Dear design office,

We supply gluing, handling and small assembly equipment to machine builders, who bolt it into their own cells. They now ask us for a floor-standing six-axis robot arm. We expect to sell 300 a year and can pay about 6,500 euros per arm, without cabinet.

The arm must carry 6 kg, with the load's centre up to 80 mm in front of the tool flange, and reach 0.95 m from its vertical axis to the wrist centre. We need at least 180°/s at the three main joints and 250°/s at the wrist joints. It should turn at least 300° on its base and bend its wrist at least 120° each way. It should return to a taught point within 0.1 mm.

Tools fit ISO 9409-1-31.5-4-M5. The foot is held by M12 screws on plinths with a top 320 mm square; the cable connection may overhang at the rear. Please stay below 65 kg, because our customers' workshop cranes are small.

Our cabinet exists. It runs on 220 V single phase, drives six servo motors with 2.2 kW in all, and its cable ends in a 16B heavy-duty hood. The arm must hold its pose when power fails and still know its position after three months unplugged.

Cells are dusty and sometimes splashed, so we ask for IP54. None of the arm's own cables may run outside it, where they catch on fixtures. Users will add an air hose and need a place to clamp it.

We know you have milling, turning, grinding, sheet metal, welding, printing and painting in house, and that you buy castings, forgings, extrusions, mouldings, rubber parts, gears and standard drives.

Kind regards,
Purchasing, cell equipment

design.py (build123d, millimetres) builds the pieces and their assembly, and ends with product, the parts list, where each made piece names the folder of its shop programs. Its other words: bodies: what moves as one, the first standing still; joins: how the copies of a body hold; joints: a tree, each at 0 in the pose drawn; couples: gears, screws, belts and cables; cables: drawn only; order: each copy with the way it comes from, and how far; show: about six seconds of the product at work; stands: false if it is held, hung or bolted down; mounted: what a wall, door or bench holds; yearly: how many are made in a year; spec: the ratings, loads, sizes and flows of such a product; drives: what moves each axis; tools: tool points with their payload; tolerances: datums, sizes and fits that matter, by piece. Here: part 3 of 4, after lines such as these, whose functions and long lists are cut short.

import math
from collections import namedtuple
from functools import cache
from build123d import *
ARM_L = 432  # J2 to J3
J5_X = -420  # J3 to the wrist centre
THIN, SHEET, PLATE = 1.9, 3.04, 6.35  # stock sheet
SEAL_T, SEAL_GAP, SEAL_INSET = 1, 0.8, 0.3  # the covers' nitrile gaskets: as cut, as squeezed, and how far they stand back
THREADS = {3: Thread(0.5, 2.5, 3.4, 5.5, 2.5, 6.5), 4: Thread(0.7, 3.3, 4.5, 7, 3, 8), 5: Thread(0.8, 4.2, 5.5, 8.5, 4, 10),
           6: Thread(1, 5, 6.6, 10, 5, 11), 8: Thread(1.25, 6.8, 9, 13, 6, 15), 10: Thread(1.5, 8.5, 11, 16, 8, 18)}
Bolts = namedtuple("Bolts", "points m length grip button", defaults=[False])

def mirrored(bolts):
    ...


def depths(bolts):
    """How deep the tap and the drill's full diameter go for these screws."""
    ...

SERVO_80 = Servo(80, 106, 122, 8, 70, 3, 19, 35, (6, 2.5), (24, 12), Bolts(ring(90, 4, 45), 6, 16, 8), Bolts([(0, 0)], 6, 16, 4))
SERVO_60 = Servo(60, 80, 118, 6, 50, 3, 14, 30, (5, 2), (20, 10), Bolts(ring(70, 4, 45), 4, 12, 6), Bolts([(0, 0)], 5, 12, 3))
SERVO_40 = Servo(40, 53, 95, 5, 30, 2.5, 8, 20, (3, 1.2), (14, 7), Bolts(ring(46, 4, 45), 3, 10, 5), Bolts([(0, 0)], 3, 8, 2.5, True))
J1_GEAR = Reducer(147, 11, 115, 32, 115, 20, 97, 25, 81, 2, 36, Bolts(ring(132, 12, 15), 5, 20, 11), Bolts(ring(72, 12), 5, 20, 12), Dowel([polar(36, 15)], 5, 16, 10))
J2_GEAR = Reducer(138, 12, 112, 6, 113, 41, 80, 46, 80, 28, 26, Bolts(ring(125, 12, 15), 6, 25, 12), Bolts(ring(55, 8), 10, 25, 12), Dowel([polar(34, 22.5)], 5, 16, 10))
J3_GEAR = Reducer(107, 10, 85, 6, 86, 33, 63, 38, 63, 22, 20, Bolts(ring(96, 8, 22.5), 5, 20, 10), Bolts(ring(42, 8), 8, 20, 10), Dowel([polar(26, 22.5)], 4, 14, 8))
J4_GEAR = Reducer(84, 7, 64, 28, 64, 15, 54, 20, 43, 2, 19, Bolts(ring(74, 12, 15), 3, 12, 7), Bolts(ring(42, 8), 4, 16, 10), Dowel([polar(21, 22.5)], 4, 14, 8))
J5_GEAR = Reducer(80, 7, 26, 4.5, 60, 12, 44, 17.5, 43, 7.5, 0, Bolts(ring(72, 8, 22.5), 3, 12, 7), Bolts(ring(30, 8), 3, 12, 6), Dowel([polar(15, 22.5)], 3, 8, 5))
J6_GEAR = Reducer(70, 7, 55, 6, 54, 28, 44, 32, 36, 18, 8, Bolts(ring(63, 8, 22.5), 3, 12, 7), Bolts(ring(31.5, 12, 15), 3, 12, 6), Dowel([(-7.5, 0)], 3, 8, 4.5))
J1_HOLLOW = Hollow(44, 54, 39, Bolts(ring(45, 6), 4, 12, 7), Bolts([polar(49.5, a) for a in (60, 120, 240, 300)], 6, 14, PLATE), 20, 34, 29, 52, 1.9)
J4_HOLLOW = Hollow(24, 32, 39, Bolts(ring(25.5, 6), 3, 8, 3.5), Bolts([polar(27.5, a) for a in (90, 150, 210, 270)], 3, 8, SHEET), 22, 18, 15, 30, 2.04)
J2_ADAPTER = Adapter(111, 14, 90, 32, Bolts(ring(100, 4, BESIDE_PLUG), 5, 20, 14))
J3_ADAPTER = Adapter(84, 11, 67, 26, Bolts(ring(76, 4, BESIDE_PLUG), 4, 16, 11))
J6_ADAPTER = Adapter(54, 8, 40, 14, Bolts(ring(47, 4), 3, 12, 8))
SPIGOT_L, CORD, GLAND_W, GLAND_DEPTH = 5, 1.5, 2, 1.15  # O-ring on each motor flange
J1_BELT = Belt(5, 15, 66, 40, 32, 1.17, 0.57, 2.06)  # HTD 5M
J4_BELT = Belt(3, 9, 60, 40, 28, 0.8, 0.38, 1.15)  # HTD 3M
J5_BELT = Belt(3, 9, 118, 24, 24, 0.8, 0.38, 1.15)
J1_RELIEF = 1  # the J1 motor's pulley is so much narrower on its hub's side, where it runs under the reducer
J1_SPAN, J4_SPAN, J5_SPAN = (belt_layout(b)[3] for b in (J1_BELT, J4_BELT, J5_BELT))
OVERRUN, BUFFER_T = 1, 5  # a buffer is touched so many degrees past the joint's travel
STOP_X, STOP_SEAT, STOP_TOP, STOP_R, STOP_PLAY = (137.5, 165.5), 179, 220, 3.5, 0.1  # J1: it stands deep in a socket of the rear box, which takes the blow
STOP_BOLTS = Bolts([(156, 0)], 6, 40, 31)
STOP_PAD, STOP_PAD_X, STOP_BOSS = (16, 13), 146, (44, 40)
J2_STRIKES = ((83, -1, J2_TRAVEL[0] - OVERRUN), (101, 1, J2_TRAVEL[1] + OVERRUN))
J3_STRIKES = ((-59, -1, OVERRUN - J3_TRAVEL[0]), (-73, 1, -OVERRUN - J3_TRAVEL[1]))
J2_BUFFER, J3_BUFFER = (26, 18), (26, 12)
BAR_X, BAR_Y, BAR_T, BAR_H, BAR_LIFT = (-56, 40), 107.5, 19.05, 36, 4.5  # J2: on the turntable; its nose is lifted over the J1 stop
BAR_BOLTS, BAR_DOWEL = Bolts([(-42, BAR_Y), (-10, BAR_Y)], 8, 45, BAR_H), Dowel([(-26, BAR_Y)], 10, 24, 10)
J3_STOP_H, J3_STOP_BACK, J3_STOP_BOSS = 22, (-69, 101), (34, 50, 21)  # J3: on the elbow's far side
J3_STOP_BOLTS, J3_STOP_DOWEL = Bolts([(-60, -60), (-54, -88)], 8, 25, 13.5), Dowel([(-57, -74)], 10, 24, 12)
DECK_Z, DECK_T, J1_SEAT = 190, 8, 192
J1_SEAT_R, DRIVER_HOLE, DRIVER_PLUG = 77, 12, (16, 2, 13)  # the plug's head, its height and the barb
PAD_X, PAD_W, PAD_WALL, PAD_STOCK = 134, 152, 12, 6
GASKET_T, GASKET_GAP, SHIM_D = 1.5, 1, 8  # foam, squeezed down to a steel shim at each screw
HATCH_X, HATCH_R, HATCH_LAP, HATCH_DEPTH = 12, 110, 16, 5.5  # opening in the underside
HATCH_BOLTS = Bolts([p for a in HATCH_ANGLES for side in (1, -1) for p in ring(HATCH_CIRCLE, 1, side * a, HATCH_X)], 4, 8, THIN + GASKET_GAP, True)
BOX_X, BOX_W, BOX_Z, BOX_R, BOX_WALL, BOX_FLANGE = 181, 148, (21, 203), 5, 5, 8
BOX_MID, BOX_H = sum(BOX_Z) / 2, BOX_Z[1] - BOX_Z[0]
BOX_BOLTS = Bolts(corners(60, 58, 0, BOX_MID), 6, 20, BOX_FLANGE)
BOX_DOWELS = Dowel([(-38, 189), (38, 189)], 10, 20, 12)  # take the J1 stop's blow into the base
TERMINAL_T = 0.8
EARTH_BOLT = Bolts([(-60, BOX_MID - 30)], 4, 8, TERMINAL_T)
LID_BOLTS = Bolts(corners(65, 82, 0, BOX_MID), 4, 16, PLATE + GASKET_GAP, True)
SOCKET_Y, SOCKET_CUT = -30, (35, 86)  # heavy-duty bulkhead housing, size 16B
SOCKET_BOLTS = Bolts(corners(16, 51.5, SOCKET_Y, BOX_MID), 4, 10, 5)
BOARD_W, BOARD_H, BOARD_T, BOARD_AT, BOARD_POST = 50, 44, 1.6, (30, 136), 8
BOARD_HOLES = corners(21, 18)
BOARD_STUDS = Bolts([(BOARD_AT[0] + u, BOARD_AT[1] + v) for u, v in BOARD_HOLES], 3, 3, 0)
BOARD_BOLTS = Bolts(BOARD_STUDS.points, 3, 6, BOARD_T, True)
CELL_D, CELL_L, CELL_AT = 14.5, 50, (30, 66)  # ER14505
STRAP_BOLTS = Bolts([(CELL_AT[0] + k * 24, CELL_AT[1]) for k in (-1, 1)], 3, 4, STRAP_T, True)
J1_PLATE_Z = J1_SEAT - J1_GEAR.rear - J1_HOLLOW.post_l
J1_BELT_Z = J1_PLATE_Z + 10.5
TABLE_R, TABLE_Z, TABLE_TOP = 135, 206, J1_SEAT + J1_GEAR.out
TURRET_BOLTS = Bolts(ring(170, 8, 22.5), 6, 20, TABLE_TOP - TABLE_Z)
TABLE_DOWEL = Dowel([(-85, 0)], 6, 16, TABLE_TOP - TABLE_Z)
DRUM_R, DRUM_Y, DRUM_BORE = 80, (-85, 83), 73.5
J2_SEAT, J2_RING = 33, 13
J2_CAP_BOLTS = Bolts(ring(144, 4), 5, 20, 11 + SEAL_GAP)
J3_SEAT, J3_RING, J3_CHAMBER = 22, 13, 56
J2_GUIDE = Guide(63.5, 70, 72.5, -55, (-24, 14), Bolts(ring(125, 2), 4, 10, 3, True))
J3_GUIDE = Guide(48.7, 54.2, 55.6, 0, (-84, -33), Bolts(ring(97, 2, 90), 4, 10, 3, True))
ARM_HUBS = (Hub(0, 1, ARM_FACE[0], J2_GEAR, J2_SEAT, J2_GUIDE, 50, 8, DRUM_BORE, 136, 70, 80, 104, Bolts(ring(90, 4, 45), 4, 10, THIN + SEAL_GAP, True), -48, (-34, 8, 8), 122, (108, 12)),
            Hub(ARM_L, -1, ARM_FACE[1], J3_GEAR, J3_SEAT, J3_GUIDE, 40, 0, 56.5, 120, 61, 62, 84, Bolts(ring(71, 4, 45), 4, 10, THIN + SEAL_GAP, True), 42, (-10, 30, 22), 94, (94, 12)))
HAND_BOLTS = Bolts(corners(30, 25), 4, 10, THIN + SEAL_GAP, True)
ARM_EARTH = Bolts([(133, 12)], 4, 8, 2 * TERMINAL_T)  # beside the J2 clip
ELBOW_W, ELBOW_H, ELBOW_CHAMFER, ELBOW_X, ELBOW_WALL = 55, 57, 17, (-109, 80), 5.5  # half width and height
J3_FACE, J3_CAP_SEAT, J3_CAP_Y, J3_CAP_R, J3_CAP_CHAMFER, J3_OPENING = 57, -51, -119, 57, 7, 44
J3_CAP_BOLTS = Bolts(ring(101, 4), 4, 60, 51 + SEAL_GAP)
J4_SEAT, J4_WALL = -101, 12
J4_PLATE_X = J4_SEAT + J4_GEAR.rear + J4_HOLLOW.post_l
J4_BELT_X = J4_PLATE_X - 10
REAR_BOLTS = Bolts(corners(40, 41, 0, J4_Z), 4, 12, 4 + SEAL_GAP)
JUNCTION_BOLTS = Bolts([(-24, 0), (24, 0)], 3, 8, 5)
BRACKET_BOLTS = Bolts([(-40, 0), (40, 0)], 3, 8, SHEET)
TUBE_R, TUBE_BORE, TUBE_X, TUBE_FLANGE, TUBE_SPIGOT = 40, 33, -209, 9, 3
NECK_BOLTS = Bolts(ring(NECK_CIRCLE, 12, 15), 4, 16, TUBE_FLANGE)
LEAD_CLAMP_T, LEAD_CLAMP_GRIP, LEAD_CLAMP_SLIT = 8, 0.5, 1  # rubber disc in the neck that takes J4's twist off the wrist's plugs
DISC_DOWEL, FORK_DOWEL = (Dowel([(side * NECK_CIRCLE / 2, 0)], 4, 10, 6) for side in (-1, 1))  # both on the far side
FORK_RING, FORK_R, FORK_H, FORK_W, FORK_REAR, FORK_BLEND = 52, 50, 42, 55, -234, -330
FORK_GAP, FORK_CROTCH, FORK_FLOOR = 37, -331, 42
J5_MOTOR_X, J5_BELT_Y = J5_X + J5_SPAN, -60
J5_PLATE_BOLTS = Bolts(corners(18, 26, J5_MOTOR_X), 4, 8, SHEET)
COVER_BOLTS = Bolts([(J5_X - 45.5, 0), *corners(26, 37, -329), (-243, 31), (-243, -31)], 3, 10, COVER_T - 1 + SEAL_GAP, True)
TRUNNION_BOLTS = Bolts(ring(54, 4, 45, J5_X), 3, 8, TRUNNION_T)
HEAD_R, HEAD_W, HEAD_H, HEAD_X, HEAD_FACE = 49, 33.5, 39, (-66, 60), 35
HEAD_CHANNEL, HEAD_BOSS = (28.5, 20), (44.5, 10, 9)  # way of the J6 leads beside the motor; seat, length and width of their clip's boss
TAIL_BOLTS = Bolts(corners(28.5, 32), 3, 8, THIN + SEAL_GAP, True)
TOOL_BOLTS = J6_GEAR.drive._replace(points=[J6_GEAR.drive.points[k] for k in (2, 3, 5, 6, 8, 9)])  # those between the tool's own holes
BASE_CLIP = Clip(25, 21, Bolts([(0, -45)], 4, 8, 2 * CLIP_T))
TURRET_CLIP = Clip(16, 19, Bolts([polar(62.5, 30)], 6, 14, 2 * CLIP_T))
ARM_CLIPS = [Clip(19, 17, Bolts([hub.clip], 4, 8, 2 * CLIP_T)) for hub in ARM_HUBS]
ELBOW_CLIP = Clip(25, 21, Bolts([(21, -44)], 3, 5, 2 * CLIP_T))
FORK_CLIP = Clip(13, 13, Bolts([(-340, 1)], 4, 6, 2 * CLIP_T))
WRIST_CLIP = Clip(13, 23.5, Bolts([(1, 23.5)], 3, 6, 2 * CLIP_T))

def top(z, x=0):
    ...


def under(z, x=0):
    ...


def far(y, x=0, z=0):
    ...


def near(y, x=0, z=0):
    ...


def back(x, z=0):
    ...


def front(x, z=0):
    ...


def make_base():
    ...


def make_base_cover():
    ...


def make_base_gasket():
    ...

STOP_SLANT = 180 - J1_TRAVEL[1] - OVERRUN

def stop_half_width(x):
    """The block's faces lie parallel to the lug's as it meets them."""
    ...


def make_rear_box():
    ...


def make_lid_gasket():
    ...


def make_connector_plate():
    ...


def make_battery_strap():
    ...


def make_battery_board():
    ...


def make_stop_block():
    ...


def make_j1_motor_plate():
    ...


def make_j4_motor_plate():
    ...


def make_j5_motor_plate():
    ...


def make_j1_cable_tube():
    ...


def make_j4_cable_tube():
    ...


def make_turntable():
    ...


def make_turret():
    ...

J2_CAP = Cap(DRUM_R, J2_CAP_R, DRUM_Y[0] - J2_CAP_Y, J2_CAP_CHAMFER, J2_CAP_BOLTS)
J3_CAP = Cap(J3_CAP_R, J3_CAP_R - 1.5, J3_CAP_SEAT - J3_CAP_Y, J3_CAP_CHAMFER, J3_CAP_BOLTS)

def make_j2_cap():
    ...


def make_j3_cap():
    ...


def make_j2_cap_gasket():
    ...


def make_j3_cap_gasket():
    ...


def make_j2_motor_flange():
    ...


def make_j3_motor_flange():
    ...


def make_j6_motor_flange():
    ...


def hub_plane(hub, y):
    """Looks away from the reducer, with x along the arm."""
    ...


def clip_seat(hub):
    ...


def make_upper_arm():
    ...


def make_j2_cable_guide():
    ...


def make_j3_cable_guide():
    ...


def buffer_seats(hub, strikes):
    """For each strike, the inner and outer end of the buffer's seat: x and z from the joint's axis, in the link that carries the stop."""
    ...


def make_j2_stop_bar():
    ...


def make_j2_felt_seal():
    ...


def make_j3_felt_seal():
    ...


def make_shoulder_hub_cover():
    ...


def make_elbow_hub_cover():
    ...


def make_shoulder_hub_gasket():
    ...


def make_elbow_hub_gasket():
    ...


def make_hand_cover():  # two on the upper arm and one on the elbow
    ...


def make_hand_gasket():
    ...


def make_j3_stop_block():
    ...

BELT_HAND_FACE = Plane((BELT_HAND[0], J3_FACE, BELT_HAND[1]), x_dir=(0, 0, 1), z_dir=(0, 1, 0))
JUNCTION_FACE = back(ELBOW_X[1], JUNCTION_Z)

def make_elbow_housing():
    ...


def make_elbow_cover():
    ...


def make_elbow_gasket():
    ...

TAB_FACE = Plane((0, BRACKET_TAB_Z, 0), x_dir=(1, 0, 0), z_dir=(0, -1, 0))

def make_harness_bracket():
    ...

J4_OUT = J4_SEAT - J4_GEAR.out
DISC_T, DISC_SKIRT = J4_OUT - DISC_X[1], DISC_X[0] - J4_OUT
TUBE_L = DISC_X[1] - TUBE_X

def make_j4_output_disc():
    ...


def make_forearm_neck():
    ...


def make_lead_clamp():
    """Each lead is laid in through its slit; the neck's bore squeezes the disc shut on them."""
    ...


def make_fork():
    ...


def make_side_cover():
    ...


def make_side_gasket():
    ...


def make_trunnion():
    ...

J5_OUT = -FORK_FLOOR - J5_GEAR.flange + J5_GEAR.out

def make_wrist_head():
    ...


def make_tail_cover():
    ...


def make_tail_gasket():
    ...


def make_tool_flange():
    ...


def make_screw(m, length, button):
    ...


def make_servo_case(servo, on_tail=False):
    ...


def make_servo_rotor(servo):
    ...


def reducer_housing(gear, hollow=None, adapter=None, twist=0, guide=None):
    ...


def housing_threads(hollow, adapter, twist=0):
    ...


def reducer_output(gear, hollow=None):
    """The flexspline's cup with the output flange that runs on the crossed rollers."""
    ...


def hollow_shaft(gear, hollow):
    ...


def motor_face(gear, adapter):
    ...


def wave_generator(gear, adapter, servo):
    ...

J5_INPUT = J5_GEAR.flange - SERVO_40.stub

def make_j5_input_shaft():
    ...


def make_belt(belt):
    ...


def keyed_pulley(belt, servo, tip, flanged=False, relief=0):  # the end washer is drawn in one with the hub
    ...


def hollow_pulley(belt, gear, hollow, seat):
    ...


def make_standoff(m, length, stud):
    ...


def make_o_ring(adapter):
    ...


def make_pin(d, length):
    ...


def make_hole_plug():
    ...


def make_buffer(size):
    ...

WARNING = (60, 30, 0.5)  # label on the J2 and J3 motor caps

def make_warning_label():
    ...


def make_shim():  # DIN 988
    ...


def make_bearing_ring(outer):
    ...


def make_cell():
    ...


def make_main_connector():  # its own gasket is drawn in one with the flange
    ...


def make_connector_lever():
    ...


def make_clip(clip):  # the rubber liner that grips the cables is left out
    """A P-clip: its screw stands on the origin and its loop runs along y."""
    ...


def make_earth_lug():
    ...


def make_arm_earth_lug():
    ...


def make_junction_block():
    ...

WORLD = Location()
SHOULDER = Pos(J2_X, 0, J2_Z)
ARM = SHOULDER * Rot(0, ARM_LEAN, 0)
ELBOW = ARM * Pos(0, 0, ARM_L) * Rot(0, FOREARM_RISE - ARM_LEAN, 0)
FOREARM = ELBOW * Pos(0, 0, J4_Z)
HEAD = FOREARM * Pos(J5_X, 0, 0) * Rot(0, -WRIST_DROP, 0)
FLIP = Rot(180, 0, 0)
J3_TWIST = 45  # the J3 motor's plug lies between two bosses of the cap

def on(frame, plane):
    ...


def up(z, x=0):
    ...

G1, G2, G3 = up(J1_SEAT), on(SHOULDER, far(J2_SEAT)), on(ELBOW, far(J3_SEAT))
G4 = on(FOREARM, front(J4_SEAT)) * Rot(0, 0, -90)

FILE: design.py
G5 = on(FOREARM, far(-FORK_FLOOR - J5_GEAR.flange, J5_X))
G6 = on(HEAD, front(HEAD_X[0])) * Rot(0, 0, 90)
PLATE_1 = up(J1_PLATE_Z - PLATE)
PLATE_4 = G4 * up(J4_SEAT - J4_PLATE_X - SHEET)
PLATE_5 = on(FOREARM, near(-FORK_FLOOR, J5_MOTOR_X))
F2, F3, F6 = G2 * up(motor_face(J2_GEAR, J2_ADAPTER)), G3 * up(motor_face(J3_GEAR, J3_ADAPTER)) * Rot(0, 0, J3_TWIST), G6 * up(motor_face(J6_GEAR, J6_ADAPTER))
R1, R4, R5 = PLATE_1 * up(0, J1_SPAN), PLATE_4 * up(0, J4_SPAN), PLATE_5
M1, M2, M3, M4, M5, M6 = R1 * Rot(0, 0, 180), F2 * Rot(0, 0, -90), F3 * Rot(0, 0, 180), R4, R5 * Rot(0, 0, -90), F6
BELT_1, BELT_4, BELT_5 = up(J1_BELT_Z), G4 * up(J4_SEAT - J4_BELT_X), on(FOREARM, near(J5_BELT_Y, J5_X))
TIP_1, TIP_4, TIP_5 = J1_PLATE_Z - PLATE + SERVO_80.stub - J1_BELT_Z, J4_BELT_X - J4_PLATE_X - SHEET + SERVO_40.stub, FORK_FLOOR + SERVO_40.stub + J5_BELT_Y
RIM_OF_BOX, LID = on(WORLD, back(BOX_X)), on(WORLD, back(BOX_X + GASKET_GAP))
EARTH = on(WORLD, back(PAD_X + BOX_FLANGE))
SOCKET = LID * Pos(SOCKET_Y, BOX_MID, PLATE)
BOARD = LID * Pos(*BOARD_AT, -BOARD_POST) * FLIP
STRAP = LID * Pos(*CELL_AT, 0) * FLIP
DISC = on(FOREARM, front(J4_OUT))
NECK_END = DISC * up(DISC_T + TUBE_L)
# Each cover's seat, on which its gasket lies.
TAIL = on(HEAD, back(HEAD_X[1]))
REAR = on(FOREARM, back(ELBOW_X[1]))
COVERS = on(FOREARM, near(-FORK_W)), on(FOREARM, far(FORK_W))
HUB_COVERS = [on(ARM, far(hub.lid, 0, hub.z)) for hub in ARM_HUBS]
HANDS = [*(on(ARM, hub_plane(hub, hub.lid)) * up(0, hub.hand) for hub in ARM_HUBS), on(ELBOW, BELT_HAND_FACE)]
CAP_2, CAP_3 = on(SHOULDER, near(DRUM_Y[0])), on(ELBOW, near(J3_CAP_SEAT))
SEALED = up(SEAL_GAP)
WARNINGS = CAP_2 * SEALED * up(J2_CAP.height), CAP_3 * SEALED * up(J3_CAP.height)
BEARING_AT = on(FOREARM, near(HEAD_FACE, J5_X))
J1_STOP, J3_STOP = up(STOP_SEAT), on(ELBOW, far(J3_FACE))
GUIDES = G2 * up(J2_GEAR.flange), G3 * up(J3_GEAR.flange)
CLIP_SEATS = [on(ARM, clip_seat(hub)) for hub in ARM_HUBS]
ARM_LUGS = [CLIP_SEATS[0] * Pos(*ARM_EARTH.points[0], k * TERMINAL_T) * Rot(0, 0, angle) for k, angle in enumerate((20, -20))]
BRACKET = on(ELBOW, JUNCTION_FACE)
HATCH = on(WORLD, under(HATCH_DEPTH))

# Each cable clip: the face that it lies on, and the way from its screw to its loop.
CLIPS = {
    "Base clip": (PLATE_1 * FLIP, BASE_CLIP._replace(bolt=mirrored(BASE_CLIP.bolt)), 90),
    "Turret clip": (G2 * up(-J2_RING) * FLIP, TURRET_CLIP._replace(bolt=mirrored(TURRET_CLIP.bolt)), 0),
    "Arm clip": (CLIP_SEATS[0], ARM_CLIPS[0], -90),
    "J3 clip": (CLIP_SEATS[1], ARM_CLIPS[1], -90),
    "Elbow clip": (on(BRACKET, TAB_FACE), ELBOW_CLIP, 180),
    "Fork clip": (on(FOREARM, far(FORK_FLOOR)), FORK_CLIP, -90),
    "Wrist clip": (on(HEAD, back(HEAD_BOSS[0])), WRIST_CLIP, -90),
}


def clip_place(name):
    face, clip, angle = CLIPS[name]
    return face * Pos(*clip.bolt.points[0]) * Rot(0, 0, angle)


# Each set of screws: the face that it goes into, its pattern, and the body that carries it.
SCREWS = {
    "Base cover screw": (HATCH, HATCH_BOLTS, "base"),
    "Rear box screw": (on(WORLD, back(PAD_X)), BOX_BOLTS, "base"),
    "Earth screw": (EARTH, EARTH_BOLT, "base"),
    "Connector plate screw": (RIM_OF_BOX, LID_BOLTS, "base"),
    "Connector screw": (LID * up(PLATE), SOCKET_BOLTS, "base"),
    "Board screw": (LID * up(-BOARD_POST) * FLIP, mirrored(BOARD_BOLTS), "base"),
    "Strap screw": (LID * FLIP, mirrored(STRAP_BOLTS), "base"),
    "J1 stop screw": (J1_STOP, STOP_BOLTS, "base"),
    "J1 flange screw": (G1, J1_GEAR.fix, "base"),
    "J1 plate screw": (up(J1_PLATE_Z) * FLIP, J1_HOLLOW.posts, "base"),
    "J1 motor screw": (R1 * FLIP, SERVO_80.bolts._replace(length=14), "base"),
    "J1 shaft screw": (R1 * up(SERVO_80.stub), SERVO_80.end, "J1 rotor"),
    "J1 pulley screw": (G1 * up(-J1_HOLLOW.end) * FLIP, J1_HOLLOW.pulley, "J1 input"),
    "J1 output screw": (G1 * up(J1_GEAR.out), J1_GEAR.drive, "turret"),
    "Turret screw": (on(WORLD, under(TABLE_TOP)), TURRET_BOLTS, "turret"),
    "J2 flange screw": (G2, J2_GEAR.fix, "turret"),
    "J2 guide screw": (GUIDES[0], J2_GUIDE.bolts, "turret"),
    "J2 stop screw": (up(TABLE_TOP), BAR_BOLTS, "turret"),
    "J2 adapter screw": (F2 * up(J2_ADAPTER.t) * FLIP, J2_ADAPTER.bolts, "turret"),
    "J2 motor screw": (F2 * FLIP, SERVO_80.bolts, "turret"),
    "J2 shaft screw": (F2 * up(SERVO_80.stub), SERVO_80.end, "J2 rotor"),
    "J2 cap screw": (CAP_2, J2_CAP_BOLTS, "turret"),
    "J2 output screw": (on(ARM, far(J2_SEAT + J2_GEAR.out)), J2_GEAR.drive, "upper arm"),
    "J3 output screw": (on(ARM, far(J3_SEAT + J3_GEAR.out, 0, ARM_L)), J3_GEAR.drive, "upper arm"),
    "Arm earth screw": (CLIP_SEATS[0], ARM_EARTH, "upper arm"),
    "Shoulder cover screw": (HUB_COVERS[0], ARM_HUBS[0].bolts, "upper arm"),
    "Hub cover screw": (HUB_COVERS[1], ARM_HUBS[1].bolts, "upper arm"),
    "J2 hand cover screw": (HANDS[0], HAND_BOLTS, "upper arm"),
    "J3 hand cover screw": (HANDS[1], HAND_BOLTS, "upper arm"),
    "J4 hand cover screw": (HANDS[2], HAND_BOLTS, "elbow"),
    "J3 flange screw": (G3, J3_GEAR.fix, "elbow"),
    "J3 guide screw": (GUIDES[1], J3_GUIDE.bolts, "elbow"),
    "J3 adapter screw": (F3 * up(J3_ADAPTER.t) * FLIP, J3_ADAPTER.bolts, "elbow"),
    "J3 motor screw": (F3 * FLIP, SERVO_60.bolts, "elbow"),
    "J3 shaft screw": (F3 * up(SERVO_60.stub), SERVO_60.end, "J3 rotor"),
    "J3 cap screw": (CAP_3, J3_CAP_BOLTS, "elbow"),
    "J3 stop screw": (J3_STOP, J3_STOP_BOLTS, "elbow"),
    "J4 flange screw": (G4, J4_GEAR.fix, "elbow"),
    "J4 plate screw": (PLATE_4 * up(SHEET) * FLIP, J4_HOLLOW.posts, "elbow"),
    "J4 motor screw": (R4 * FLIP, SERVO_40.bolts._replace(length=8), "elbow"),
    "J4 shaft screw": (R4 * up(SERVO_40.stub), SERVO_40.end, "J4 rotor"),
    "J4 pulley screw": (G4 * up(-J4_HOLLOW.end) * FLIP, J4_HOLLOW.pulley, "J4 input"),
    "Elbow cover screw": (on(ELBOW, back(ELBOW_X[1])), REAR_BOLTS, "elbow"),
    "Bracket screw": (BRACKET, BRACKET_BOLTS, "elbow"),
    "Junction screw": (BRACKET * FLIP, JUNCTION_BOLTS, "elbow"),
    "J4 output screw": (DISC, J4_GEAR.drive, "forearm"),
    "Neck screw": (DISC * up(DISC_T), NECK_BOLTS, "forearm"),
    "Fork screw": (on(FOREARM, back(TUBE_X)), NECK_BOLTS, "forearm"),
    "J5 flange screw": (on(FOREARM, near(-FORK_FLOOR, J5_X)), J5_GEAR.fix, "forearm"),
    "J5 plate screw": (on(FOREARM, near(-FORK_FLOOR)), J5_PLATE_BOLTS, "forearm"),
    "J5 motor screw": (R5 * FLIP, SERVO_40.bolts._replace(length=8), "forearm"),
    "J5 shaft screw": (R5 * up(SERVO_40.stub), SERVO_40.end, "J5 rotor"),
    "J5 input screw": (BELT_5 * up(TIP_5), SERVO_40.end, "J5 input"),
    "Trunnion screw": (on(FOREARM, far(FORK_FLOOR)), TRUNNION_BOLTS, "forearm"),

    "Belt cover screw": (COVERS[0], COVER_BOLTS, "forearm"),
    "Cable cover screw": (COVERS[1], COVER_BOLTS, "forearm"),
    "J5 output screw": (on(HEAD, far(J5_OUT)), J5_GEAR.drive, "wrist"),
    "J6 flange screw": (G6, J6_GEAR.fix, "wrist"),
    "J6 adapter screw": (F6 * up(J6_ADAPTER.t) * FLIP, J6_ADAPTER.bolts, "wrist"),
    "J6 motor screw": (F6 * FLIP, SERVO_40.bolts, "wrist"),
    "J6 shaft screw": (F6 * up(SERVO_40.stub), SERVO_40.end, "J6 rotor"),
    "Tail cover screw": (TAIL, TAIL_BOLTS, "wrist"),
    "Base clip screw": (CLIPS["Base clip"][0], CLIPS["Base clip"][1].bolt, "base"),
    "Turret clip screw": (CLIPS["Turret clip"][0], CLIPS["Turret clip"][1].bolt, "turret"),
    "Arm clip screw": (CLIP_SEATS[0], ARM_CLIPS[0].bolt, "upper arm"),
    "J3 clip screw": (CLIP_SEATS[1], ARM_CLIPS[1].bolt, "upper arm"),
    "Elbow clip screw": (CLIPS["Elbow clip"][0], ELBOW_CLIP.bolt, "elbow"),
    "Fork clip screw": (CLIPS["Fork clip"][0], FORK_CLIP.bolt, "forearm"),
    "Wrist clip screw": (CLIPS["Wrist clip"][0], WRIST_CLIP.bolt, "wrist"),
    "Tool flange screw": (G6 * up(J6_GEAR.out), TOOL_BOLTS, "flange"),
}


def screws(name):
    place, bolts, _ = SCREWS[name]
    return [place * Pos(u, v, bolts.grip) * make_screw(bolts.m, bolts.length, bolts.button) for u, v in bolts.points]


def posts(place, hollow):
    m = hollow.posts.m
    return [place * FLIP * Pos(*p) * make_standoff(m, hollow.post_l, 1.5 * m) for p in hollow.posts.points]


def buffer_places(frame, hub, strikes, y):
    """Each buffer stands on its seat and looks toward the arm."""
    places = []
    for (inner, outer), (_, side, _) in zip(buffer_seats(hub, strikes), strikes):
        middle, along = (inner + outer) / 2, outer - inner
        toward = along.rotate(Axis.Z, 90 * side * hub.along)
        places.append(on(frame, Plane((middle.X, y, middle.Y), x_dir=(along.X, 0, along.Y), z_dir=(toward.X, 0, toward.Y))))
    return places


J1_PADS = [Pos(STOP_PAD_X, k * stop_half_width(STOP_PAD_X), STOP_TOP - STOP_PAD[1] / 2) * Rot(0, 0, k * STOP_SLANT) * Rot(-90 * k, 0, 0) for k in (-1, 1)]
J2_PADS = buffer_places(SHOULDER, ARM_HUBS[0], J2_STRIKES, BAR_Y)
J3_PADS = buffer_places(ELBOW, ARM_HUBS[1], J3_STRIKES, J3_FACE + J3_STOP_H - J3_BUFFER[1] / 2)

# Each set of dowels: the face of the piece that it is pressed into, its pattern, that piece, and the body that carries it.
DOWELS = {
    "Box dowel": (on(WORLD, back(PAD_X)), BOX_DOWELS, "Base", "base"),
    "Turret dowel": (up(TABLE_TOP), TABLE_DOWEL, "Turntable", "turret"),
    "J2 stop dowel": (up(TABLE_TOP), BAR_DOWEL, "Turntable", "turret"),
    "J3 stop dowel": (J3_STOP, J3_STOP_DOWEL, "Elbow housing", "elbow"),
    "J1 output dowel": (up(TABLE_TOP) * FLIP, mirrored(J1_GEAR.pin), "Turntable", "turret"),
    "J2 output dowel": (on(ARM, near(J2_SEAT + J2_GEAR.out)), mirrored(J2_GEAR.pin), "Upper arm", "upper arm"),
    "J3 output dowel": (on(ARM, near(J3_SEAT + J3_GEAR.out, 0, ARM_L)), mirrored(J3_GEAR.pin), "Upper arm", "upper arm"),
    "J4 output dowel": (DISC * FLIP, mirrored(J4_GEAR.pin), "J4 output disc", "forearm"),
    "J5 output dowel": (on(HEAD, near(J5_OUT)), mirrored(J5_GEAR.pin), "Wrist head", "wrist"),
    "J6 output dowel": (G6 * up(J6_GEAR.out) * FLIP, mirrored(J6_GEAR.pin), "Tool flange", "flange"),
}


def dowel_pin(place, dowel, k=0):
    return place * Pos(*dowel.points[k], -dowel.sunk) * make_pin(dowel.d, dowel.length)


def dowels(name):
    place, dowel, *_ = DOWELS[name]
    return [dowel_pin(place, dowel, k) for k in range(len(dowel.points))]


def o_ring(place, adapter):
    return place * up(adapter.t + 1 + GLAND_W / 2) * make_o_ring(adapter)


if __name__ == "__main__":
    side_cover, side_gasket, hand_cover, hand_gasket = make_side_cover(), make_side_gasket(), make_hand_cover(), make_hand_gasket()
    stop_pad, j2_buffer, j3_buffer = make_buffer(STOP_PAD), make_buffer(J2_BUFFER), make_buffer(J3_BUFFER)
    cell, lever, hole_plug, shim, arm_lug = make_cell(), make_connector_lever(), make_hole_plug(), make_shim(), make_arm_earth_lug()
    assembly = Compound(children=[
        WORLD * make_base(),  # Base-1
        up(HATCH_DEPTH - GASKET_T) * make_base_gasket(),  # Base gasket-1
        up(HATCH_DEPTH - HATCH_BOLTS.grip) * make_base_cover(),  # Base cover-1
        WORLD * make_rear_box(),  # Rear box-1
        EARTH * Pos(*EARTH_BOLT.points[0]) * make_earth_lug(),  # Earth lug-1
        *[place * Pos(*p) * shim for place, bolts in ((RIM_OF_BOX, LID_BOLTS), (HATCH, HATCH_BOLTS)) for p in bolts.points],  # Gasket shim
        RIM_OF_BOX * make_lid_gasket(),  # Lid gasket-1
        LID * make_connector_plate(),  # Connector plate-1
        SOCKET * make_main_connector(),  # Main connector-1
        *[SOCKET * Rot(0, 0, a) * lever for a in (0, 180)],  # Connector lever
        *[BOARD * Pos(*p, -BOARD_POST) * make_standoff(3, BOARD_POST, BOARD_STUDS.length) for p in BOARD_HOLES],  # Board standoff
        BOARD * make_battery_board(),  # Battery board-1
        *[STRAP * Pos(k * CELL_D / 2, 0, CELL_D / 2) * Rot(90, 0, 0) * cell for k in (-1, 1)],  # Encoder battery
        STRAP * make_battery_strap(),  # Battery strap-1
        J1_STOP * make_stop_block(),  # Stop block-1
        *[place * stop_pad for place in J1_PADS],  # Stop pad
        G1 * reducer_housing(J1_GEAR, J1_HOLLOW),  # J1 reducer housing-1
        G1 * reducer_output(J1_GEAR, J1_HOLLOW),  # J1 reducer output-1
        G1 * hollow_shaft(J1_GEAR, J1_HOLLOW),  # J1 reducer input-1
        BELT_1 * hollow_pulley(J1_BELT, J1_GEAR, J1_HOLLOW, J1_SEAT - J1_HOLLOW.end - J1_BELT_Z),  # J1 reducer pulley-1
        *posts(G1 * up(-J1_GEAR.rear), J1_HOLLOW),  # J1 standoff
        PLATE_1 * make_j1_motor_plate(),  # J1 motor plate-1
        M1 * make_servo_case(SERVO_80),  # J1 motor-1
        R1 * make_servo_rotor(SERVO_80),  # J1 motor rotor-1
        BELT_1 * up(0, J1_SPAN) * keyed_pulley(J1_BELT, SERVO_80, TIP_1, relief=J1_RELIEF),  # J1 motor pulley-1
        BELT_1 * make_belt(J1_BELT),  # J1 belt-1
        up(TABLE_TOP) * make_j1_cable_tube(),  # J1 cable tube-1
        WORLD * make_turntable(),  # Turntable-1
        WORLD * make_j2_stop_bar(),  # J2 stop bar-1
        *[place * j2_buffer for place in J2_PADS],  # J2 buffer
        WORLD * make_turret(),  # Turret-1
        *[Pos(*p, DECK_Z - DECK_T) * hole_plug for p in TURRET_BOLTS.points],  # Hole plug
        on(SHOULDER, far(DRUM_Y[1])) * make_j2_felt_seal(),  # J2 felt seal-1
        G2 * reducer_housing(J2_GEAR, None, J2_ADAPTER, 0, J2_GUIDE),  # J2 reducer housing-1
        on(ARM, far(J2_SEAT)) * reducer_output(J2_GEAR),  # J2 reducer output-1
        G2 * wave_generator(J2_GEAR, J2_ADAPTER, SERVO_80),  # J2 wave generator-1
        GUIDES[0] * make_j2_cable_guide(),  # J2 cable guide-1
        F2 * make_j2_motor_flange(),  # J2 motor flange-1
        o_ring(F2, J2_ADAPTER),  # J2 O-ring-1
        M2 * make_servo_case(SERVO_80),  # J2 motor-1
        F2 * make_servo_rotor(SERVO_80),  # J2 motor rotor-1
        CAP_2 * make_j2_cap_gasket(),  # J2 cap gasket-1
        CAP_2 * SEALED * make_j2_cap(),  # J2 cap-1
        ARM * make_upper_arm(),  # Upper arm-1
        *[place * arm_lug for place in ARM_LUGS],  # Arm earth lug
        HUB_COVERS[0] * make_shoulder_hub_gasket(),  # Shoulder hub gasket-1
        HUB_COVERS[0] * SEALED * make_shoulder_hub_cover(),  # Shoulder hub cover-1
        HUB_COVERS[1] * make_elbow_hub_gasket(),  # Elbow hub gasket-1
        HUB_COVERS[1] * SEALED * make_elbow_hub_cover(),  # Elbow hub cover-1
        *[place * hand_gasket for place in HANDS],  # Hand gasket
        *[place * SEALED * hand_cover for place in HANDS],  # Hand cover
        ELBOW * make_elbow_housing(),  # Elbow housing-1
        J3_STOP * make_j3_stop_block(),  # J3 stop block-1
        *[place * j3_buffer for place in J3_PADS],  # J3 buffer
        on(ELBOW, far(J3_FACE)) * make_j3_felt_seal(),  # J3 felt seal-1
        G3 * reducer_housing(J3_GEAR, None, J3_ADAPTER, J3_TWIST, J3_GUIDE),  # J3 reducer housing-1
        on(ARM, far(J3_SEAT, 0, ARM_L)) * reducer_output(J3_GEAR),  # J3 reducer output-1
        G3 * wave_generator(J3_GEAR, J3_ADAPTER, SERVO_60),  # J3 wave generator-1
        GUIDES[1] * make_j3_cable_guide(),  # J3 cable guide-1
        F3 * make_j3_motor_flange(),  # J3 motor flange-1
        o_ring(F3, J3_ADAPTER),  # J3 O-ring-1
        M3 * make_servo_case(SERVO_60),  # J3 motor-1
        F3 * Rot(0, 0, -J3_TWIST) * make_servo_rotor(SERVO_60),  # J3 motor rotor-1
        CAP_3 * make_j3_cap_gasket(),  # J3 cap gasket-1
        CAP_3 * SEALED * make_j3_cap(),  # J3 cap-1
        *[place * make_warning_label() for place in WARNINGS],  # Warning label
        REAR * make_elbow_gasket(),  # Elbow gasket-1
        REAR * SEALED * make_elbow_cover(),  # Elbow cover-1
        BRACKET * make_harness_bracket(),  # Harness bracket-1
        BRACKET * FLIP * make_junction_block(),  # Junction block-1
        G4 * reducer_housing(J4_GEAR, J4_HOLLOW),  # J4 reducer housing-1
        DISC * up(-J4_GEAR.out) * reducer_output(J4_GEAR, J4_HOLLOW),  # J4 reducer output-1
        G4 * hollow_shaft(J4_GEAR, J4_HOLLOW),  # J4 reducer input-1
        BELT_4 * hollow_pulley(J4_BELT, J4_GEAR, J4_HOLLOW, J4_BELT_X - J4_SEAT - J4_HOLLOW.end),  # J4 reducer pulley-1
        *posts(G4 * up(-J4_GEAR.rear), J4_HOLLOW),  # J4 standoff
        PLATE_4 * make_j4_motor_plate(),  # J4 motor plate-1
        M4 * make_servo_case(SERVO_40),  # J4 motor-1
        R4 * make_servo_rotor(SERVO_40),  # J4 motor rotor-1
        BELT_4 * up(0, J4_SPAN) * keyed_pulley(J4_BELT, SERVO_40, TIP_4),  # J4 motor pulley-1
        BELT_4 * make_belt(J4_BELT),  # J4 belt-1
        DISC * make_j4_cable_tube(),  # J4 cable tube-1
        DISC * make_j4_output_disc(),  # J4 output disc-1
        DISC * up(DISC_T) * make_forearm_neck(),  # Forearm neck-1
        NECK_END * up(-LEAD_CLAMP_T) * make_lead_clamp(),  # Lead clamp-1
        *[dowel_pin(DISC * up(DISC_T), DISC_DOWEL), dowel_pin(on(FOREARM, back(TUBE_X)), FORK_DOWEL)],  # Neck dowel
        FOREARM * make_fork(),  # Fork-1
        *[place * side_gasket for place in COVERS],  # Side gasket
        *[place * SEALED * side_cover for place in COVERS],  # Side cover
        G5 * reducer_housing(J5_GEAR),  # J5 reducer housing-1
        on(HEAD, far(-FORK_FLOOR - J5_GEAR.flange)) * reducer_output(J5_GEAR),  # J5 reducer output-1
        G5 * FLIP * make_j5_input_shaft(),  # J5 reducer input-1
        PLATE_5 * make_j5_motor_plate(),  # J5 motor plate-1
        M5 * make_servo_case(SERVO_40),  # J5 motor-1
        R5 * make_servo_rotor(SERVO_40),  # J5 motor rotor-1
        BELT_5 * keyed_pulley(J5_BELT, SERVO_40, TIP_5, True),  # J5 reducer pulley-1
        BELT_5 * up(0, J5_SPAN) * keyed_pulley(J5_BELT, SERVO_40, TIP_5),  # J5 motor pulley-1
        BELT_5 * make_belt(J5_BELT),  # J5 belt-1
        on(FOREARM, near(FORK_FLOOR, J5_X)) * make_trunnion(),  # Trunnion-1
        BEARING_AT * make_bearing_ring(False),  # J5 bearing inner ring-1
        BEARING_AT * make_bearing_ring(True),  # J5 bearing outer ring-1
        HEAD * make_wrist_head(),  # Wrist head-1
        TAIL * make_tail_gasket(),  # Tail gasket-1
        TAIL * SEALED * make_tail_cover(),  # Tail cover-1
        G6 * reducer_housing(J6_GEAR, None, J6_ADAPTER),  # J6 reducer housing-1
        G6 * reducer_output(J6_GEAR),  # J6 reducer output-1
        G6 * wave_generator(J6_GEAR, J6_ADAPTER, SERVO_40),  # J6 wave generator-1
        F6 * make_j6_motor_flange(),  # J6 motor flange-1
        o_ring(F6, J6_ADAPTER),  # J6 O-ring-1
        M6 * make_servo_case(SERVO_40, on_tail=True),  # J6 motor-1
        F6 * make_servo_rotor(SERVO_40),  # J6 motor rotor-1
        G6 * up(J6_GEAR.out) * make_tool_flange(),  # Tool flange-1
        clip_place("Base clip") * make_clip(BASE_CLIP),  # Base clip-1
        clip_place("Turret clip") * make_clip(TURRET_CLIP),  # Turret clip-1
        clip_place("Arm clip") * make_clip(ARM_CLIPS[0]),  # Arm clip-1
        clip_place("J3 clip") * make_clip(ARM_CLIPS[1]),  # J3 clip-1
        clip_place("Elbow clip") * make_clip(ELBOW_CLIP),  # Elbow clip-1
        clip_place("Fork clip") * make_clip(FORK_CLIP),  # Fork clip-1
        clip_place("Wrist clip") * make_clip(WRIST_CLIP),  # Wrist clip-1
        *dowels("Box dowel"),  # Box dowel
        *dowels("Turret dowel"),  # Turret dowel
        *dowels("J2 stop dowel"),  # J2 stop dowel
        *dowels("J3 stop dowel"),  # J3 stop dowel
        *dowels("J1 output dowel"),  # J1 output dowel
        *dowels("J2 output dowel"),  # J2 output dowel
        *dowels("J3 output dowel"),  # J3 output dowel
        *dowels("J4 output dowel"),  # J4 output dowel
        *dowels("J5 output dowel"),  # J5 output dowel
        *dowels("J6 output dowel"),  # J6 output dowel
        *screws("Base cover screw"),  # Base cover screw
        *screws("Rear box screw"),  # Rear box screw
        *screws("Earth screw"),  # Earth screw
        *screws("Connector plate screw"),  # Connector plate screw
        *screws("Connector screw"),  # Connector screw
        *screws("Board screw"),  # Board screw
        *screws("Strap screw"),  # Strap screw
        *screws("J1 stop screw"),  # J1 stop screw
        *screws("J1 flange screw"),  # J1 flange screw
        *screws("J1 plate screw"),  # J1 plate screw
        *screws("J1 motor screw"),  # J1 motor screw
        *screws("J1 shaft screw"),  # J1 shaft screw
        *screws("J1 pulley screw"),  # J1 pulley screw
        *screws("J1 output screw"),  # J1 output screw
        *screws("Turret screw"),  # Turret screw
        *screws("J2 flange screw"),  # J2 flange screw
        *screws("J2 guide screw"),  # J2 guide screw
        *screws("J2 stop screw"),  # J2 stop screw
        *screws("J2 adapter screw"),  # J2 adapter screw
        *screws("J2 motor screw"),  # J2 motor screw
        *screws("J2 shaft screw"),  # J2 shaft screw
        *screws("J2 cap screw"),  # J2 cap screw
        *screws("J2 output screw"),  # J2 output screw
        *screws("J3 output screw"),  # J3 output screw
        *screws("Arm earth screw"),  # Arm earth screw
        *screws("Shoulder cover screw"),  # Shoulder cover screw
        *screws("Hub cover screw"),  # Hub cover screw
        *screws("J2 hand cover screw"),  # J2 hand cover screw
        *screws("J3 hand cover screw"),  # J3 hand cover screw
        *screws("J4 hand cover screw"),  # J4 hand cover screw
        *screws("J3 flange screw"),  # J3 flange screw
        *screws("J3 guide screw"),  # J3 guide screw
        *screws("J3 adapter screw"),  # J3 adapter screw
        *screws("J3 motor screw"),  # J3 motor screw
        *screws("J3 shaft screw"),  # J3 shaft screw
        *screws("J3 cap screw"),  # J3 cap screw
        *screws("J3 stop screw"),  # J3 stop screw
        *screws("J4 flange screw"),  # J4 flange screw
        *screws("J4 plate screw"),  # J4 plate screw
        *screws("J4 motor screw"),  # J4 motor screw
        *screws("J4 shaft screw"),  # J4 shaft screw
        *screws("J4 pulley screw"),  # J4 pulley screw
        *screws("Elbow cover screw"),  # Elbow cover screw
        *screws("Bracket screw"),  # Bracket screw
        *screws("Junction screw"),  # Junction screw
        *screws("J4 output screw"),  # J4 output screw
        *screws("Neck screw"),  # Neck screw
        *screws("Fork screw"),  # Fork screw
        *screws("J5 flange screw"),  # J5 flange screw
        *screws("J5 plate screw"),  # J5 plate screw
        *screws("J5 motor screw"),  # J5 motor screw
        *screws("J5 shaft screw"),  # J5 shaft screw
        *screws("J5 input screw"),  # J5 input screw
        *screws("Trunnion screw"),  # Trunnion screw
        *screws("Belt cover screw"),  # Belt cover screw
        *screws("Cable cover screw"),  # Cable cover screw
        *screws("J5 output screw"),  # J5 output screw
        *screws("J6 flange screw"),  # J6 flange screw
        *screws("J6 adapter screw"),  # J6 adapter screw
        *screws("J6 motor screw"),  # J6 motor screw
        *screws("J6 shaft screw"),  # J6 shaft screw
        *screws("Tail cover screw"),  # Tail cover screw
        *screws("Base clip screw"),  # Base clip screw
        *screws("Turret clip screw"),  # Turret clip screw
        *screws("Arm clip screw"),  # Arm clip screw
        *screws("J3 clip screw"),  # J3 clip screw
        *screws("Elbow clip screw"),  # Elbow clip screw
        *screws("Fork clip screw"),  # Fork clip screw
        *screws("Wrist clip screw"),  # Wrist clip screw
        *screws("Tool flange screw"),  # Tool flange screw
    ])


# ================================================================ the product
GREEN, CAST, BAR, STEEL = "#6ed228 paint", "aluminium A356", "aluminium 6061-T6", "mild steel S235"
MADE = {
    **{name: (CAST, GREEN) for name in ("Base", "Rear box", "Turret", "J2 cap", "Upper arm", "Elbow housing", "J3 cap", "Elbow cover", "Fork", "Side cover", "Wrist head")},
    **{name: (BAR, GREEN) for name in ("J4 output disc", "Forearm neck")},
    **{name: (BAR, "aluminium") for name in ("J2 motor flange", "J3 motor flange", "J6 motor flange")},
    **{name: ("aluminium 5052-H32", GREEN) for name in ("Shoulder hub cover", "Elbow hub cover", "Tail cover", "Hand cover")},
    "Connector plate": (STEEL, GREEN),
    **{name: ("steel C45", GREEN) for name in ("Stop block", "J2 stop bar", "J3 stop block")},
    **{name: (STEEL, "zinc steel") for name in ("Base cover", "Battery strap", "J1 motor plate", "J4 motor plate", "J5 motor plate", "Harness bracket")},
    **{name: ("acetal (POM)", "white plastic") for name in ("J1 cable tube", "J4 cable tube", "J2 cable guide", "J3 cable guide")},
    "Turntable": ("ductile iron", GREEN), "Battery board": ("FR4", "green plastic"),
    **{name: ("steel C45", "blackened steel") for name in ("Trunnion", "Tool flange")},
    **{name: ("rubber NBR", "black rubber") for name in ("J2 cap gasket", "J3 cap gasket", "Shoulder hub gasket", "Elbow hub gasket", "Hand gasket", "Elbow gasket", "Side gasket", "Tail gasket", "Lead clamp")},
    **{name: ("foam", "black rubber") for name in ("Lid gasket", "Base gasket")},  # closed-cell nitrile sponge
    **{name: ("felt", "felt") for name in ("J2 felt seal", "J3 felt seal")},
}
PAINTED = ("Belt cover screw", "Cable cover screw", "Tail cover screw", "Connector plate screw", "Shoulder cover screw", "Hub cover screw", "J1 stop screw", "J2 stop screw", "J3 stop screw",
           "J2 hand cover screw", "J3 hand cover screw", "J4 hand cover screw")
DRY = ("Base cover screw", "hand cover screw", "Connector plate screw", "Board screw", "Strap screw", "Earth screw", "earth screw")  # all others are locked, which also seals threads that go through a wall


def threads(plane, bolts, depth=None, male=False):
    depth = depth or depths(bolts)[0]
    return [{"male": male, "d": bolts.m, "pitch": THREADS[bolts.m].pitch, "from": list(plane.from_local_coords((u, v, 0))), "to": list(plane.from_local_coords((u, v, -depth)))} for u, v in bolts.points]


def unit(name, material, finish, grams, holes=()):
    return {"bought": name, "material": material, "finish": finish, "grams": round(grams, 1), **({"threads": list(holes)} if holes else {})}


def servo_pieces(axis, servo):
    watts, torque, brake, grams = {80: (750, 2.39, 3.2, 2750), 60: (400, 1.27, 1.5, 1550), 40: (100, 0.32, 0.32, 680)}[servo.square]
    name = f"AC servo motor {watts} W, 220 V, {torque} N m, 3000 rpm rated and 5000 rpm at most, {servo.square} mm frame, with oil seal, 17-bit absolute encoder and 24 V brake {brake} N m"
    return {f"{axis} motor": unit(name, "aluminium", "black paint", 0.78 * grams),
            f"{axis} motor rotor": unit(name, "steel", "bright steel", 0.22 * grams, threads(top(servo.stub), servo.end))}


def reducer_pieces(axis, name, gear, grams, hollow=None, adapter=None, twist=0, guide=None, finish="grey steel"):
    name = f"strain wave reducer, {name}, with crossed roller bearing and seals"
    rear = [t for bolts in housing_threads(hollow, adapter, twist) for t in threads(under(-gear.rear), bolts)]
    rear += threads(top(gear.flange), guide.bolts, gear.flange) if guide else []
    end = threads(under(-hollow.end), hollow.pulley) if hollow else [] if adapter else threads(top(-J5_INPUT), SERVO_40.end)
    return {f"{axis} reducer housing": unit(name, "alloy steel", finish, 0.69 * grams, rear),
            f"{axis} reducer output": unit(name, "bearing steel", "bright steel", 0.24 * grams, threads(top(gear.out), gear.drive)),
            f"{axis} wave generator" if adapter else f"{axis} reducer input": unit(name, "alloy steel", "bright steel", 0.07 * grams, end)}


def standoff_piece(m, length, stud, grams):
    one = Bolts([(0, 0)], m, 0, 0)
    return unit(f"male-female hexagon standoff M{m} x {length}, steel", "steel", "zinc steel", grams, threads(top(0), one, stud, True) + threads(top(length), one, min(2.4 * m, length - 2)))


def belt_piece(belt, grams):
    return {**unit(f"timing belt HTD {belt.pitch}M, {belt.pitch} mm pitch, {belt.width} wide, endless, {belt.pitch * belt.teeth} long", "rubber", "black rubber", grams), "flexible": True}


def pulley_piece(belt, teeth, hole, grams):
    return unit(f"timing pulley HTD {belt.pitch}M, {teeth} teeth, {belt.width} mm belt, {hole}", "aluminium 6061", "aluminium", grams)


CONNECTOR = "heavy-duty connector, 16B bulkhead housing with two levers, modules of 8 poles 400 V 16 A, 24 poles 250 V 10 A and 25 signal poles, and earth"
BEARING_NAME = "ball bearing 6806-2RS, 30 x 42 x 7, sealed"
pieces = {
    **{name: {"folder": name.lower().replace(" ", "_"), "material": material, "finish": finish} for name, (material, finish) in MADE.items()},
    **{name: {"bought": f"ISO{7380 if b.button else 4762} M{b.m}x{b.length}" + " with thread lock" * (not name.endswith(DRY)), "finish": GREEN if name in PAINTED else "blackened steel"} for name, (_, b, _) in SCREWS.items()},
    **servo_pieces("J1", SERVO_80), **servo_pieces("J2", SERVO_80), **servo_pieces("J3", SERVO_60),
    **servo_pieces("J4", SERVO_40), **servo_pieces("J5", SERVO_40), **servo_pieces("J6", SERVO_40),
    **reducer_pieces("J1", "hollow unit 32, 80 to 1, 118 N m, bore 36", J1_GEAR, 4360, J1_HOLLOW),
    **reducer_pieces("J2", "high-torque unit 32, 120 to 1, 281 N m mean load at most, 459 N m peak", J2_GEAR, 3200, None, J2_ADAPTER, 0, J2_GUIDE),
    **reducer_pieces("J3", "high-torque unit 25, 80 to 1, 82 N m", J3_GEAR, 1500, None, J3_ADAPTER, J3_TWIST, J3_GUIDE),
    **reducer_pieces("J4", "hollow unit 17, 50 to 1, 16 N m, bore 19", J4_GEAR, 1000, J4_HOLLOW),
    **reducer_pieces("J5", "flat unit 17 with input shaft, 80 to 1, 15 N m", J5_GEAR, 500),
    **reducer_pieces("J6", "high-torque unit 14, 50 to 1, 7 N m", J6_GEAR, 520, None, J6_ADAPTER, finish=GREEN),
    "J1 belt": belt_piece(J1_BELT, 19), "J4 belt": belt_piece(J4_BELT, 4), "J5 belt": belt_piece(J5_BELT, 7),
    "J1 reducer pulley": pulley_piece(J1_BELT, J1_BELT.big, "flanged, bore 36, six holes", 65), "J1 motor pulley": pulley_piece(J1_BELT, J1_BELT.small, "bore 19, keyway", 85),
    "J4 reducer pulley": pulley_piece(J4_BELT, J4_BELT.big, "flanged, bore 19, six holes", 15), "J4 motor pulley": pulley_piece(J4_BELT, J4_BELT.small, "bore 8, keyway", 17),
    "J5 reducer pulley": pulley_piece(J5_BELT, J5_BELT.big, "flanged, bore 8, keyway", 12), "J5 motor pulley": pulley_piece(J5_BELT, J5_BELT.small, "bore 8, keyway", 11),
    "J1 standoff": standoff_piece(6, J1_HOLLOW.post_l, 9, 13), "J4 standoff": standoff_piece(3, J4_HOLLOW.post_l, 4.5, 4), "Board standoff": standoff_piece(3, BOARD_POST, BOARD_STUDS.length, 2),
    **{f"{axis} O-ring": {"bought": f"ORING {adapter.spigot - 3}x{CORD}", "material": "rubber NBR"} for axis, adapter in (("J2", J2_ADAPTER), ("J3", J3_ADAPTER), ("J6", J6_ADAPTER))},
    "Gasket shim": unit(f"shim ring DIN 988, 4 x {SHIM_D} x {GASKET_GAP}", "steel", "zinc steel", 0.3),
    **{name: {"bought": f"ISO2338 {dowel.d}x{dowel.length}"} for name, dowel in (("Neck dowel", DISC_DOWEL), *((n, d[1]) for n, d in DOWELS.items()))},
    "Hole plug": unit(f"rubber blanking plug for a {DRIVER_HOLE} hole", "rubber NBR", "black rubber", 1),
    "Warning label": unit(f"self-adhesive warning label {WARNING[0]} x {WARNING[1]} x {WARNING[2]}, polycarbonate, printed: arm can fall, fit joint lock before removing motor", "PC", "yellow plastic", 1),
    **{name: unit(f"buffer pad {a} x {b} x {BUFFER_T}, polyurethane rubber 90 Shore A", "polyurethane rubber", GREEN, 0.0012 * a * b * BUFFER_T)
       for name, (a, b) in (("Stop pad", STOP_PAD), ("J2 buffer", J2_BUFFER), ("J3 buffer", J3_BUFFER))},
    "J5 bearing inner ring": unit(BEARING_NAME, "bearing steel", "ground steel", 10), "J5 bearing outer ring": unit(BEARING_NAME, "bearing steel", "ground steel", 15),
    "Main connector": unit(CONNECTOR, "aluminium", "#2b2628 paint", 260), "Connector lever": unit(CONNECTOR, "PC", "#2b2628 plastic", 20),
    "Encoder battery": unit("lithium thionyl chloride primary cell ER14505 with leads and plug, 3.6 V 2.4 Ah", "steel", "blue plastic", 19),
    **{name: unit(f"rubber-lined P-clip for cables, loop {clip.d}, hole M{clip.bolt.m}, zinc plated steel", "steel", "zinc steel", 1 + clip.d / 3) for name, (_, clip, _) in CLIPS.items()},
    "Earth lug": unit("crimp ring terminal M4, bent 90 degrees, for 2.5 mm2", "copper", "tin", 1), "Arm earth lug": unit("crimp ring terminal M4, for 2.5 mm2", "copper", "tin", 1),
    "Junction block": unit("harness connector block with keyed plugs, 48 poles, 250 V 10 A", "PA6", "white plastic", 35),
}
COUNTS = {"Connector lever": 2, "Board standoff": 4, "Encoder battery": 2, "J1 standoff": 4, "J4 standoff": 4, "Stop pad": 2, "J2 buffer": 2, "J3 buffer": 2, "Side cover": 2, "Side gasket": 2,
          "Neck dowel": 2, "Arm earth lug": 2, "Warning label": 2, "Hand cover": len(HANDS), "Hand gasket": len(HANDS), "Hole plug": len(TURRET_BOLTS.points),
          **{name: len(entry[1].points) for name, entry in (SCREWS | DOWELS).items()}}


def copies(*names):
    return [c for n in names for c in ([n] if n.rpartition("-")[2].isdigit() else [f"{n}-{k + 1}" for k in range(COUNTS.get(n, 1))])]


CARRIED = {
    "base": ["Base"],
    "J1 input": ["J1 reducer input", "J1 reducer pulley"], "J1 rotor": ["J1 motor rotor", "J1 motor pulley"],
    "turret": ["J1 reducer output", "J1 cable tube", "Turntable", "Turret", "J2 reducer housing", "J2 cable guide", "J2 motor flange", "J2 O-ring", "J2 motor", "J2 cap", "Turret clip",
               "J2 felt seal", "J2 cap gasket", "J2 stop bar", "J2 buffer", "Warning label-1"],
    "J2 rotor": ["J2 motor rotor", "J2 wave generator"],
    "upper arm": ["Upper arm", "J2 reducer output", "J3 reducer output", "Shoulder hub cover", "Elbow hub cover", "Shoulder hub gasket", "Elbow hub gasket",
                  "Hand cover-1", "Hand cover-2", "Hand gasket-1", "Hand gasket-2", "Arm earth lug", "Arm clip", "J3 clip"],
    "elbow": ["Elbow housing", "J3 reducer housing", "J3 motor flange", "J3 O-ring", "J3 motor", "J3 cap", "Elbow cover", "Junction block",
              "J4 reducer housing", "J4 standoff", "J4 motor plate", "J4 motor", "J4 belt", "Elbow clip", "J3 felt seal", "Harness bracket",
              "J3 stop block", "J3 buffer", "J3 cable guide", "J3 cap gasket", "Elbow gasket", "Hand cover-3", "Hand gasket-3", "Warning label-2"],
    "J3 rotor": ["J3 motor rotor", "J3 wave generator"],
    "J4 input": ["J4 reducer input", "J4 reducer pulley"], "J4 rotor": ["J4 motor rotor", "J4 motor pulley"],
    "forearm": ["Fork", "J4 reducer output", "J4 cable tube", "J4 output disc", "Forearm neck", "Side cover", "J5 reducer housing", "J5 motor plate", "J5 motor", "J5 belt", "Trunnion", "J5 bearing inner ring", "Fork clip",
                "Neck dowel", "Lead clamp", "Side gasket"],
    "J5 input": ["J5 reducer input", "J5 reducer pulley"], "J5 rotor": ["J5 motor rotor", "J5 motor pulley"],
    "wrist": ["Wrist head", "J5 reducer output", "J5 bearing outer ring", "Tail cover", "J6 reducer housing", "J6 motor flange", "J6 O-ring", "J6 motor", "Tail gasket", "Wrist clip"],
    "J6 rotor": ["J6 motor rotor", "J6 wave generator"],
    "flange": ["Tool flange", "J6 reducer output"],
}


def spot(place, *p):
    return [round(v, 3) for v in (place * Pos(*p)).position]

def way(place, *d):
    return [round(v, 6) for v in (place * Pos(*(d or (0, 0, 1)))).position - place.position]


def hinge(name, parent, child, place, travel=None, posed=0):
    return {"name": name, "type": "hinge", "on": parent, "moves": child, "at": spot(place, 0, 0, 0), "axis": way(place), **({"range": [a - posed for a in travel]} if travel else {})}


def geared(axis, ratio, follower):
    return {"follows": f"{axis} {follower}", "drive": axis, "ratio": -ratio, "unit": True,
            "between": [f"{axis} reducer input-1" if follower == "input" else f"{axis} wave generator-1", f"{axis} reducer output-1"]}


def drive(axis, rated, peak, speed):
    return {"joint": axis, "by": [f"{axis} motor-1", f"{axis} motor rotor-1"], "rated": rated, "peak": peak, "speed": speed, "brake": True}


def seats(*bores, pins=(), position=0.05):
    """Tolerances of pilot bores, each a face and a diameter, and of reamed holes, each a face and its dowels; the first bore is the datum."""
    points = [(spot(plane.location, d / 2 + 1.5, 0, 0), spot(plane.location, d / 2, 0, -1.2)) for plane, d in bores]
    features = [{"at": wall, "size": "H7", "ra": 1.6, **({"position": position} if k else {})} for k, (_, wall) in enumerate(points)]
    features += [{"at": spot(plane.location, *p, -2), "d": dowel.d, "position": 0.05} for plane, dowel in pins for p in dowel.points]
    return {"general": "ISO 2768-mK", "datums": list(points[0]), "features": features}


def with_spigot(tolerances, d, z, size):
    return {**tolerances, "features": [*tolerances["features"], {"at": [d / 2, 0, z], "size": size, "position": 0.03, "ra": 1.6}]}


def with_collar(tolerances, z):
    """Adds the face that sets the pinch on the J4 cable tube's collar."""
    return {**tolerances, "features": [*tolerances["features"], {"at": [J4_HOLLOW.collar / 2 - 1, 0, z], "place": 0.02}]}


def put(names, place=None, side=1, travel=60):
    """A step that brings these along a frame's z, from its + or - side."""
    names = [names] if isinstance(names, str) else names
    step = {"put": [c for n in names for c in ([n] if n[0] == "@" else copies(n))]}
    return {**step, "from": way(place, 0, 0, side), "travel": travel} if place else step


def screw_in(*names, clear=6):
    return [put(n, SCREWS[n][0], 1, SCREWS[n][1].length + clear) for n in names]


def screw_in_sideways(name):
    """The screws of the neck's flanges come in from the side, between the two."""
    place, bolts, _ = SCREWS[name]
    return [{"put": [c], "path": [way(place, 0, 0, bolts.length + 2), way(place, u, v, 0)]} for c, (u, v) in zip(copies(name), bolts.points)]


def group(name, *steps):
    return {"group": name, "steps": list(steps)}


def reducer(axis):
    return [f"{axis} reducer housing", f"{axis} reducer output", f"{axis} reducer input" if axis in ("J1", "J4", "J5") else f"{axis} wave generator"]


def coaxial_drive(axis, place):
    """Reducer, motor flange and motor, built on the bench."""
    return [group(f"{axis} sealed flange", put(f"{axis} motor flange"), {"put": copies(f"{axis} O-ring"), "in_place": "opened"}),  # the ring is stretched over the spigot
            group(f"{axis} drive", put(reducer(axis)), put(f"@{axis} sealed flange", place, -1, 30), *screw_in(f"{axis} adapter screw"),
                  put([f"{axis} motor", f"{axis} motor rotor"], place, -1, 50), *screw_in(f"{axis} motor screw", f"{axis} shaft screw"))]


def belt_motor(axis, place, pulley):
    return group(f"{axis} motor unit", put(f"{axis} motor plate"), put([f"{axis} motor", f"{axis} motor rotor"], place, -1, 50), *screw_in(f"{axis} motor screw"),
                 put(pulley, place, 1, 40), *screw_in(f"{axis} shaft screw"))


def belt_on(axis):
    return {"put": copies(f"{axis} belt"), "in_place": "wound"}  # an endless belt, looped by hand over the pulley's flange


def pin_in(*names):
    return [put(n, DOWELS[n][0], 1, DOWELS[n][1].length + 6) for n in names]


def stop_on(axis, block, buffer, pads, seat):
    glued = [put(c, place, 1, 10) for c, place in zip(copies(buffer), pads)]
    return [group(f"{axis} stop", put(block), *glued), put(f"@{axis} stop", seat, 1, 50), *screw_in(f"{axis} stop screw")]


def close(seat, seal, cover, screw, travel=20):
    return [put(seal, seat, 1, travel), put(cover, seat, 1, travel), *screw_in(screw)]


def clip_on(name, *path):
    return [{"put": copies(name), "path": list(path)} if path else put(name, CLIPS[name][0], 1, 150), *screw_in(f"{name} screw")]


SHIMS = [f"Gasket shim-{k + 1}" for k in range(len(LID_BOLTS.points + HATCH_BOLTS.points))]
order = [
    put("Base"), *pin_in("Box dowel"), put(reducer("J1"), G1, 1, 80), *screw_in("J1 flange screw"),
    group("table", put("Turntable"), *pin_in("Turret dowel", "J2 stop dowel", "J1 output dowel")), put("J1 cable tube", G1, 1, 100), put("@table", G1), *screw_in("J1 output screw"),
    *stop_on("J2", "J2 stop bar", "J2 buffer", J2_PADS, G1), put("Turret", G1), *screw_in("Turret screw"), put("Hole plug", G1, -1, 200),
    put("J1 reducer pulley", G1, -1, 180), *screw_in("J1 pulley screw"), put("J1 standoff", G1, -1, 180),
    belt_on("J1"), belt_motor("J1", R1, "J1 motor pulley"), put("@J1 motor unit", G1, -1, 200), *screw_in("J1 plate screw"),
    put("Rear box", LID), *screw_in("Rear box screw"), *stop_on("J1", "Stop block", "Stop pad", J1_PADS, G1),
    # The harness goes up the J1 tube here, and is led on through each link as that is added. Its crimped contacts are clicked into the plugs after threading.
    *clip_on("Base clip"), *clip_on("Turret clip", [0, -20, 0], [-50, 0, 0], [0, -130, 0]),
    *coaxial_drive("J2", G2), put("@J2 drive", G2, 1, 220), *screw_in("J2 flange screw"), put("J2 cable guide", G2, 1, 70), *screw_in("J2 guide screw"), put("J2 felt seal", G2, 1, 40),
    group("arm", put("Upper arm"), *pin_in("J2 output dowel", "J3 output dowel")), put("@arm", G2), *screw_in("J2 output screw"),
    *clip_on("Arm clip"), put("Arm earth lug-1", G2), put("Arm earth lug-2", G2), *screw_in("Arm earth screw"),
    *coaxial_drive("J3", G3), group("disc", put("J4 output disc"), put("Neck dowel-1", G4, 1, 20), *pin_in("J4 output dowel")),
    group("elbow", put("Elbow housing"), *pin_in("J3 stop dowel"), put("@J3 drive", G3, 1, 200), *screw_in("J3 flange screw"), put("J3 cable guide", G3, 1, 70), *screw_in("J3 guide screw"),
          put("J3 felt seal", G3, 1, 50), *stop_on("J3", "J3 stop block", "J3 buffer", J3_PADS, J3_STOP),
          put(reducer("J4"), G4), *screw_in("J4 flange screw"), put("J4 reducer pulley", G4, -1, 180), *screw_in("J4 pulley screw"), put("J4 standoff", G4, -1, 180),
          belt_on("J4"), belt_motor("J4", R4, "J4 motor pulley"), {"put": ["@J4 motor unit"], "path": [way(ELBOW, *move) for move in ((8, 0, 0), (0, 0, 4), (12, 0, 0), (0, 0, 12), (170, 0, 0))]}, *screw_in("J4 plate screw"),
          put("J4 cable tube", G4, 1, 80), put("@disc", G4), *screw_in("J4 output screw")),
    put("@elbow", G3, -1), *screw_in("J3 output screw"), *clip_on("J3 clip"),
    *coaxial_drive("J6", G6), belt_motor("J5", R5, "J5 motor pulley"),
